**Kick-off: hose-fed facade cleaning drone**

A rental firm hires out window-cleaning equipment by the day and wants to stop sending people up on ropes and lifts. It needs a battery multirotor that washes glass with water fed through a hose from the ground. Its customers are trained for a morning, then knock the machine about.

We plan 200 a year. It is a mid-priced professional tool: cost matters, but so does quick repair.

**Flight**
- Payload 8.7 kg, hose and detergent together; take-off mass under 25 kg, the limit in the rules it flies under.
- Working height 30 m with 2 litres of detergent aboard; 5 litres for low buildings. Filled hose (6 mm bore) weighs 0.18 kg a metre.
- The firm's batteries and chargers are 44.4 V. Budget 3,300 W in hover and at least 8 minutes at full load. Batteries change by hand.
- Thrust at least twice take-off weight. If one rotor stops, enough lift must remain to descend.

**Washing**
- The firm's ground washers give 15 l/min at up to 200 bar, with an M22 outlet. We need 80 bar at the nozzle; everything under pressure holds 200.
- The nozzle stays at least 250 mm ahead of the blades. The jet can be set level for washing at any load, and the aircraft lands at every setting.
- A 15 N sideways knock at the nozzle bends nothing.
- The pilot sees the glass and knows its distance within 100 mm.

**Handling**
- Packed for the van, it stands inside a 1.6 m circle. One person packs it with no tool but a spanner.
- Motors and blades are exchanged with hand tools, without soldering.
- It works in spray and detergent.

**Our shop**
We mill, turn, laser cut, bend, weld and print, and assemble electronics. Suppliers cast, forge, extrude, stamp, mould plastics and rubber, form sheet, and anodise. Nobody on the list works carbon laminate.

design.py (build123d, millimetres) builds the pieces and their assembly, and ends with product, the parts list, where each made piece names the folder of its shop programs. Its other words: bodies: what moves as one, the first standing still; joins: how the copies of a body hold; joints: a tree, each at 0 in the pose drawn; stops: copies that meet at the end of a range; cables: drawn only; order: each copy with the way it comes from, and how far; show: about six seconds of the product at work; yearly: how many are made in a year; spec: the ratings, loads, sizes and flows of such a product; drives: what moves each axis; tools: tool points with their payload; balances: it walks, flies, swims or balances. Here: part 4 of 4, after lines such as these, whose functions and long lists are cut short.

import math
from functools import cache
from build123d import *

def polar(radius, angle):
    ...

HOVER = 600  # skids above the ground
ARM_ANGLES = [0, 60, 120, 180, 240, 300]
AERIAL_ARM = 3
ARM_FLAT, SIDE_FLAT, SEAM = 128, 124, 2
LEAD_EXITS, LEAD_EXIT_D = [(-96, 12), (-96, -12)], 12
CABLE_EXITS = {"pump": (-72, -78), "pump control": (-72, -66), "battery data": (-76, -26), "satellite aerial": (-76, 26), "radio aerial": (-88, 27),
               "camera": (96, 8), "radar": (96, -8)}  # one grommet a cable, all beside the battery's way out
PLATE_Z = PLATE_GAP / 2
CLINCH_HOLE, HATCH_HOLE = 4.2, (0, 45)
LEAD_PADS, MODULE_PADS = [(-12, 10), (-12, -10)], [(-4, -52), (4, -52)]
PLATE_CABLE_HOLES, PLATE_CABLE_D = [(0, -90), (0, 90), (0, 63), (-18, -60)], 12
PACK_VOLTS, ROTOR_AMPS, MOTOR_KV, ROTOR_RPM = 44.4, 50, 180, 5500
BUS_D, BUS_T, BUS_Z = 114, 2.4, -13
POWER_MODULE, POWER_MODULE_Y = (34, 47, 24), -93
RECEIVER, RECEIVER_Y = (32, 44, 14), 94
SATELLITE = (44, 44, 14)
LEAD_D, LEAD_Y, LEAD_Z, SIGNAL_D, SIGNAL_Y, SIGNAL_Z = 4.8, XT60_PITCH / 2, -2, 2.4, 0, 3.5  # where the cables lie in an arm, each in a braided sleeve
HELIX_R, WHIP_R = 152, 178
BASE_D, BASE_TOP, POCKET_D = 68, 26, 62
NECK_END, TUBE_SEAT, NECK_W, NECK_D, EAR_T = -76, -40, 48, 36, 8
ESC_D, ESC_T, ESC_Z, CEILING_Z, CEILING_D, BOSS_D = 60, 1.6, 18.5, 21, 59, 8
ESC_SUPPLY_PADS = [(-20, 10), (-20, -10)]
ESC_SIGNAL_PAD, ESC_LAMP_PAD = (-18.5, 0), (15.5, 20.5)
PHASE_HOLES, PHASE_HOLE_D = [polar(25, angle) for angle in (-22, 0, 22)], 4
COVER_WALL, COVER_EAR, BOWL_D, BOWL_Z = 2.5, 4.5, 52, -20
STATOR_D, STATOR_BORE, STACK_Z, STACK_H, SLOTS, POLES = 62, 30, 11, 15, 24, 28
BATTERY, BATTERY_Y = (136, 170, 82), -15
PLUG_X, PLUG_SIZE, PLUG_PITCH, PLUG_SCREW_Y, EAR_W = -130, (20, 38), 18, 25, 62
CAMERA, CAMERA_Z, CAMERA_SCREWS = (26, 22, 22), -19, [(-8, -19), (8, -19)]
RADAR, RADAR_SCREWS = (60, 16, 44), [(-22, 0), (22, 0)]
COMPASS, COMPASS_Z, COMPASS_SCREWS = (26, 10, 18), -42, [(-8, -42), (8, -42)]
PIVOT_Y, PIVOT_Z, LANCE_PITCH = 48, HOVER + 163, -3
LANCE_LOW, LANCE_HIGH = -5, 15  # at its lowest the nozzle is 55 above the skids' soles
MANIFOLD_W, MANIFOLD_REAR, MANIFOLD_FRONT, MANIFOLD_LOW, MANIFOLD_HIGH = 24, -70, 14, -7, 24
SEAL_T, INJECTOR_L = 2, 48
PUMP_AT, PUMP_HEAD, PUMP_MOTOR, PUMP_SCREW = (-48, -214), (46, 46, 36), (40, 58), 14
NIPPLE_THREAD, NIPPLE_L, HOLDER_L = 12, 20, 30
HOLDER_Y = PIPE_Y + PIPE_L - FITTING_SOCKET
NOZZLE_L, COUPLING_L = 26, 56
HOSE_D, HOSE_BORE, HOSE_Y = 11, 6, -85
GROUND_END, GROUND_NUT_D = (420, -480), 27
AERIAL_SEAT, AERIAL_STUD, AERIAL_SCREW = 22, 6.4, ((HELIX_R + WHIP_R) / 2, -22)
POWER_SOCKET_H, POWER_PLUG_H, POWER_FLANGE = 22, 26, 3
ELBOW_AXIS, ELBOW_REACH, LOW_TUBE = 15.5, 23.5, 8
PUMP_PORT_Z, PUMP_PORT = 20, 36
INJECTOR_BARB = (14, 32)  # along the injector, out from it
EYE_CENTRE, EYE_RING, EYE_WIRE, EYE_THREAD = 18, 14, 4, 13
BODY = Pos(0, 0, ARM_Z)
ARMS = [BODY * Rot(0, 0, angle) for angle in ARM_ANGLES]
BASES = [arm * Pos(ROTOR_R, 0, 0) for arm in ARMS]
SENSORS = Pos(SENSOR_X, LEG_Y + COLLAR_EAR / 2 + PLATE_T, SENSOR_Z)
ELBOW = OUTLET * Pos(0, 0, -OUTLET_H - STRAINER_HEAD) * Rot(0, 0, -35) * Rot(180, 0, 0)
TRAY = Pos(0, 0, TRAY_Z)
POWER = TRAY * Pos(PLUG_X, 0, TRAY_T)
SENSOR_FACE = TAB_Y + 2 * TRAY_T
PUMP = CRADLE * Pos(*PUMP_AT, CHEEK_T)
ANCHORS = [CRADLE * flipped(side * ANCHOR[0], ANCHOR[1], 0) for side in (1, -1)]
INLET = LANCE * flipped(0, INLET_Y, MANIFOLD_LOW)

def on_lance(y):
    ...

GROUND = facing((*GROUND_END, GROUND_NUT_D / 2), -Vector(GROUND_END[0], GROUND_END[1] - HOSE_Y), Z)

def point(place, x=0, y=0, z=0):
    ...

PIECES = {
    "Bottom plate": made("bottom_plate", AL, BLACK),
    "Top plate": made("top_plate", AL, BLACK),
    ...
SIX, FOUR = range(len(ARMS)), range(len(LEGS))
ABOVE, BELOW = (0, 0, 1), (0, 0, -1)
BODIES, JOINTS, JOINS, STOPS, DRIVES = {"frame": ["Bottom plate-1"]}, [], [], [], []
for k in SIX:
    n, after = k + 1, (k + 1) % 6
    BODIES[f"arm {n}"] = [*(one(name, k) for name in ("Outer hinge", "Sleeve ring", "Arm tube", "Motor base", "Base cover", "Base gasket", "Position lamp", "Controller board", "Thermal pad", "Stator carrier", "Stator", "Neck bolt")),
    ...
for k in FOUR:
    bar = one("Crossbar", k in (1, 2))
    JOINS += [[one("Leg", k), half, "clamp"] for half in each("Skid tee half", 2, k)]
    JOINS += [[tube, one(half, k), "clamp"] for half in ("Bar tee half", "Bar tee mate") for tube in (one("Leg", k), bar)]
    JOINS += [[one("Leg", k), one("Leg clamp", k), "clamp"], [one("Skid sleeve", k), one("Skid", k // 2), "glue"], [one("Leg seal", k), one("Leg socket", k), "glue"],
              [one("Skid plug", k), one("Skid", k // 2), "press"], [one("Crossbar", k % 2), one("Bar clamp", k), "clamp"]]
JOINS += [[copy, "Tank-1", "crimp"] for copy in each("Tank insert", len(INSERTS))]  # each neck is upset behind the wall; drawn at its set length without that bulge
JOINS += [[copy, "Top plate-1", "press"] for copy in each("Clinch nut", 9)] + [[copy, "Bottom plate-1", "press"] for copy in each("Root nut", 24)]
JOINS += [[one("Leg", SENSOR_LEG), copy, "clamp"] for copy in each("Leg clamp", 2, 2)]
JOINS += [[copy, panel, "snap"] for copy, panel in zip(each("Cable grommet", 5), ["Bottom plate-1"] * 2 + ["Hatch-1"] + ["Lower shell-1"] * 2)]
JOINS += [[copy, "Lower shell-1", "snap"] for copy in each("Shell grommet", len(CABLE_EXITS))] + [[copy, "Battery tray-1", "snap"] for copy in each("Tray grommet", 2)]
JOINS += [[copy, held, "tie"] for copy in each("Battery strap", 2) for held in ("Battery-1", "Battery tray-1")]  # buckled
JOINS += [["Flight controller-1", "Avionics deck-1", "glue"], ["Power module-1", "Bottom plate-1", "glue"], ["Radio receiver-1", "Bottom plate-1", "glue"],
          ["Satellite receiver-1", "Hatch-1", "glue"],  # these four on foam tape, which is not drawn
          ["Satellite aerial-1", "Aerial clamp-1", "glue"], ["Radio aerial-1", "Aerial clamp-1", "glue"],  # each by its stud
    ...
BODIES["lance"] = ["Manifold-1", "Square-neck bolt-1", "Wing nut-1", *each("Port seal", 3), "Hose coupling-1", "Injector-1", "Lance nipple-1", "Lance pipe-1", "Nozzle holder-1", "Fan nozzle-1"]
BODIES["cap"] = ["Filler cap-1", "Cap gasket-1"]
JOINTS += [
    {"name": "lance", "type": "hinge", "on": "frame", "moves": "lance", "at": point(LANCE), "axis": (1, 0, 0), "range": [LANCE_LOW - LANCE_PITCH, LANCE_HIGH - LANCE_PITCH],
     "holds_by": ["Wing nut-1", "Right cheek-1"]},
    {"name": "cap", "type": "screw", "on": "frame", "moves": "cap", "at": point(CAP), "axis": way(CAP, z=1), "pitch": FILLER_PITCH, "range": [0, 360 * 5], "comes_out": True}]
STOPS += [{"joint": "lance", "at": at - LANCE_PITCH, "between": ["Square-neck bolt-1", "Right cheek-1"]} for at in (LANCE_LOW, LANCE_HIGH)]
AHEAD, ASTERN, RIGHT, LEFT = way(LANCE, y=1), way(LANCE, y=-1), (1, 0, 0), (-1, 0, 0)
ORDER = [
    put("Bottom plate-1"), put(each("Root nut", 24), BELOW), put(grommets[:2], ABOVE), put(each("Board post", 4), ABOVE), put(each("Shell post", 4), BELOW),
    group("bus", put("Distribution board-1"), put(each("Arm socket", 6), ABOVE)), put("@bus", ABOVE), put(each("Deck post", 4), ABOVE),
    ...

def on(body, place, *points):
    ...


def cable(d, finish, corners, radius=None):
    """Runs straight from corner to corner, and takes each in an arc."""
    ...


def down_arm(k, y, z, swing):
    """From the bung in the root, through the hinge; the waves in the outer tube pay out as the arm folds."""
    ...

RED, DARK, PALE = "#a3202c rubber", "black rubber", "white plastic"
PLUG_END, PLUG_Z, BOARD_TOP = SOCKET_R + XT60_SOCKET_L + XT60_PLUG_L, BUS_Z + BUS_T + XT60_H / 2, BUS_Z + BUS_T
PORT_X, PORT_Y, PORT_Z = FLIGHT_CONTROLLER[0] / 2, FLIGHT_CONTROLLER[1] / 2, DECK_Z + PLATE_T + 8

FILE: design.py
MODULE_FACE, RECEIVER_FACE, UNDER_PLATE = POWER_MODULE_Y + POWER_MODULE[1] / 2, RECEIVER_Y - RECEIVER[1] / 2, -33
MAIN_D, MAIN_BEND, MAIN_LEAN, THIN_D, COAX_D = 8.4, 25.5, 2.5, 3, 2.8
ESC_UNDER = ESC_Z - ESC_T
CABLES = []
for k in SIX:
    arm, (across, ahead) = f"arm {k + 1}", polar(1, ARM_ANGLES[k])
    for side, colour, pad in zip((1, -1), (RED, DARK), ESC_SUPPLY_PADS):
        CABLES.append(cable(LEAD_D, colour, on("frame", ARMS[k], (PLUG_END, side * LEAD_Y, PLUG_Z), (PLUG_END + 4.5, side * LEAD_Y, PLUG_Z)) + down_arm(k, side * LEAD_Y, LEAD_Z, 13)
                            + on(arm, BASES[k], (TUBE_SEAT, side * LEAD_Y, LEAD_Z), (*pad, LEAD_Z), (*pad, ESC_UNDER))))
    port = [(math.copysign(x, across), 18 * ahead, PORT_Z) for x in (PORT_X, PORT_X + 12)]
    CABLES.append(cable(SIGNAL_D, DARK, on("frame", BODY, *port) + on("frame", ARMS[k], (62, SIGNAL_Y, PORT_Z - 2)) + down_arm(k, SIGNAL_Y, SIGNAL_Z, 10)
                        + on(arm, BASES[k], (TUBE_SEAT, SIGNAL_Y, SIGNAL_Z), (*ESC_SIGNAL_PAD, SIGNAL_Z), (*ESC_SIGNAL_PAD, ESC_UNDER))))
    CABLES += [cable(2.8, DARK, on(arm, BASES[k], (*place, ESC_Z), (*place, BASE_TOP + STACK_Z - 3.5))) for place in PHASE_HOLES]
    CABLES.append(cable(1.6, DARK, on(arm, BASES[k], (*ESC_LAMP_PAD, ESC_UNDER), (*ESC_LAMP_PAD, -4.5), (15, 0, -4.5), (BOWL_D / 2 - 2, 0, -4.5))))
for side, colour, shell, pad, feed in zip((1, -1), (RED, DARK), LEAD_EXITS, LEAD_PADS, MODULE_PADS):
    pole, rise = side * PLUG_PITCH / 2, (shell[0] - MAIN_LEAN, shell[1])
    CABLES += [
        cable(MAIN_D, RED, on("frame", TRAY, (-BATTERY[0] / 2, side * 26, 48), (-104, side * 26, 48), (PLUG_X - 50, side * 26, 14), (PLUG_X - 50, side * 26, -57), (PLUG_X, pole, -57))
              + on("frame", POWER, (0, pole, -6 - POWER_PLUG_H)), MAIN_BEND),
        cable(MAIN_D, RED, on("frame", POWER, (0, pole, POWER_SOCKET_H), (0, pole, POWER_SOCKET_H + 14))
              + on("frame", BODY, (*rise, -66), (*rise, -17), (pad[0] - 2.7, pad[1], -46), (*pad, BUS_Z)), MAIN_BEND),
        cable(2.2, colour, on("frame", BODY, (*feed, BOARD_TOP), (*feed, -1), (feed[0], MODULE_FACE, -1)))]


def in_hole(number, dx, dy, *heights):
    x, y = PLATE_CABLE_HOLES[number]
    return on("frame", BODY, *((x + dx, y + dy, z) for z in heights))


def leaving(name, low=-54):
    """Down through its grommet in the lower shell."""
    return on("frame", BODY, (*CABLE_EXITS[name], UNDER_PLATE + 5.5), (*CABLE_EXITS[name], low))


def to_pump(name, back):
    return leaving(name) + on("frame", BODY, (-104, -68 - back, -72), (-146, -70 - back, -175), (-110, -190 - back, -262)) + on("frame", PUMP, (-50, 0, 84 - back), (-PUMP_MOTOR[0] / 2, 0, 84 - back))


def from_controller(x, end, *points):
    return on("frame", BODY, (x, end * PORT_Y, PORT_Z), (x, end * 38, PORT_Z), *points)


RADAR_PORT = RADAR[1] / 2
CABLES += [
    cable(THIN_D, DARK, from_controller(11, -1, (11, -58, 0), (11, MODULE_FACE, 0))),
    cable(2.4, DARK, from_controller(-9, 1, (-7, 62, -8), (-7, RECEIVER_FACE, -8))),
    cable(2.4, DARK, on("frame", BODY, (1.8, PORT_Y, PORT_Z), (1.8, HATCH_HOLE[1], PORT_Z), (1.8, HATCH_HOLE[1], 34), (1.8, SATELLITE[1] / 2, 34))),
    cable(THIN_D, DARK, in_hole(0, 2.5, 0, -PLATE_Z, UNDER_PLATE) + on("frame", BODY, (16, -40, UNDER_PLATE - 5.5), (16, 60, UNDER_PLATE - 5.5)) + in_hole(1, 0, -2.5, UNDER_PLATE, -PLATE_Z)),
    cable(THIN_D, DARK, in_hole(0, -2.5, 0, -PLATE_Z, UNDER_PLATE) + to_pump("pump", 10)),
    cable(THIN_D, DARK, from_controller(-8, -1) + in_hole(3, 1.3, -1.3, PORT_Z, UNDER_PLATE - 2) + to_pump("pump control", 0)),
    cable(THIN_D, DARK, on("frame", TRAY, (-BATTERY[0] / 2, 20, 56), (-104, 20, 56), (PLUG_X - 58, 20, 18), (PLUG_X - 58, 20, -65), (PLUG_X, 0, -65)) + on("frame", POWER, (0, 0, -6 - POWER_PLUG_H)), MAIN_BEND),
    cable(THIN_D, DARK, from_controller(-15, -1) + in_hole(3, -1.3, 1.3, PORT_Z, UNDER_PLATE - 2) + leaving("battery data", -58) + on("frame", POWER, (22, 0, 40), (0, 0, 40), (0, 0, POWER_SOCKET_H))),
    cable(THIN_D, DARK, from_controller(9, 1) + in_hole(2, 1.8, 0, 6, UNDER_PLATE) + leaving("radar")
          + on("frame", TRAY, (*CABLE_EXITS["radar"], -16), (130, 20, -50)) + on("frame", SENSORS, (-28, -24, 46), (0, RADAR_PORT, 46), (0, RADAR_PORT, RADAR[2] / 2))),
    cable(THIN_D, DARK, on("frame", SENSORS, (0, COMPASS[1] / 2, -RADAR[2] / 2), (0, COMPASS[1] / 2, COMPASS_Z + COMPASS[2] / 2))),
    cable(THIN_D, DARK, in_hole(1, 2.2, 1.5, -PLATE_Z, UNDER_PLATE) + leaving("camera")
          + on("frame", TRAY, (*CABLE_EXITS["camera"], CAMERA_Z), (96, 56, CAMERA_Z), (42, SENSOR_FACE + 11, CAMERA_Z), (CAMERA[0] / 2, SENSOR_FACE + 11, CAMERA_Z))),
    cable(COAX_D, DARK, on("frame", ARMS[AERIAL_ARM], (HELIX_R, -7, AERIAL_SEAT + 4), (HELIX_R, -23, AERIAL_SEAT + 4), (HELIX_R - 8, -26, -64)) + leaving("satellite aerial", -64)[::-1]
          + in_hole(2, -1.8, 0, UNDER_PLATE - 1, -4) + on("frame", BODY, (-1.8, HATCH_HOLE[1], 12), (-1.8, HATCH_HOLE[1], 34), (-1.8, SATELLITE[1] / 2, 34)), 9),
    cable(COAX_D, DARK, on("frame", ARMS[AERIAL_ARM], (WHIP_R - 4.5, 0, -AERIAL_SEAT - 4), (WHIP_R - 16, 0, -AERIAL_SEAT - 4), (ARM_FLAT, -22, -56)) + leaving("radio aerial", -56)[::-1]
          + in_hole(1, -2.2, 1.5, UNDER_PLATE, -PLATE_Z))]

# Liquids
#   Soaping: with the hose's valve on the ground shut, the pump draws from the tank, opens the injector's non-return valve and sprays 3 l/min at 4 bar.
#   A sling from the two anchors carries the hose; it is hitched round it, and drawn as a plain bight
CABLES += [
    cable(LOW_TUBE, PALE, on("frame", ELBOW, (ELBOW_REACH - 8, 0, ELBOW_AXIS), (50, 0, ELBOW_AXIS))
          + on("frame", PUMP, (94, -82, PUMP_PORT_Z), (0, -82, PUMP_PORT_Z), (0, 8 - PUMP_PORT, PUMP_PORT_Z)), 40),
    cable(LOW_TUBE, PALE, on("frame", PUMP, (8 - PUMP_PORT, 0, PUMP_PORT_Z), (-62, 0, PUMP_PORT_Z)) + on("frame", Pos(0, 0, HOVER), (-125, -190, 225), (-152, -80, 262), (-160, 0, 215), (-125, 78, 205), (-50, 78, 242))
          + on("lance", on_lance(MANIFOLD_FRONT + SEAL_T), (0, -INJECTOR_BARB[1] - 30, INJECTOR_BARB[0]), (0, 8 - INJECTOR_BARB[1], INJECTOR_BARB[0])), 28),
    cable(HOSE_D, DARK, on("lance", INLET, (0, 0, SEAL_T + COUPLING_L - 10), (0, 0, 100)) + on("frame", Pos(0, HOSE_Y, 0), (0, 0, HOVER - 80), (0, 0, GROUND_NUT_D / 2))
          + on("frame", GROUND, (0, 0, COUPLING_L - 10)), 120),
    cable(3, DARK, on("frame", ANCHORS[0], (0, 0, EYE_CENTRE + EYE_RING + EYE_WIRE)) + on("frame", Pos(0, 0, HOVER), (34, 0, 60), (10, -54.5, -4), (-10, -54.5, -4), (-34, 0, 60)) + on("frame", ANCHORS[1], (0, 0, EYE_CENTRE + EYE_RING + EYE_WIRE)))]

SPIN = {f"rotor {k + 1}": -1 if k % 2 else 1 for k in SIX}
product = {
    "name": "Tethered facade cleaning drone",
    "yearly": 200,
    "pieces": PIECES,
    "bodies": BODIES,
    "joins": JOINS,
    "joints": JOINTS,
    "stops": STOPS,
    "drives": DRIVES,
    "tools": [{"on": "Fan nozzle-1", "at": point(on_lance(HOLDER_Y + HOLDER_L), z=NOZZLE_L), "payload_kg": 0},  # carries only the jet's recoil
              {"on": "Hose anchor-1", "at": point(ANCHORS[0], z=EYE_CENTRE), "payload_kg": 8.7}],  # hose and detergent together, put on one anchor
    "balances": True,
    "cables": CABLES,
    "order": ORDER,
    "show": [{"move": {"lance": LANCE_LOW - LANCE_PITCH}, "seconds": 0.5}, {"move": {"lance": LANCE_HIGH - LANCE_PITCH}, "seconds": 1}, {"move": {"lance": 0}, "seconds": 1},
             {"move": {name: 2880 * hand for name, hand in SPIN.items()}, "seconds": 4, "steady": True}],
    "spec": {"grams": 16200,
             "volts": PACK_VOLTS, "watts": 3300,
             "flows": [{"of": "water", "bar": 200, "in": point(INLET, z=SEAL_T + COUPLING_L - 20), "out": point(on_lance(HOLDER_Y + HOLDER_L), z=14), "bore": 1.5}],
             "loads": [{"on": "Propeller hub-1", "newtons": 90, "way": ABOVE}, {"on": "Hose anchor-1", "newtons": 85, "way": BELOW},
                       {"on": "Fan nozzle-1", "newtons": 36, "way": ASTERN}, {"in": "Manifold-1", "bar": 200}]},
}
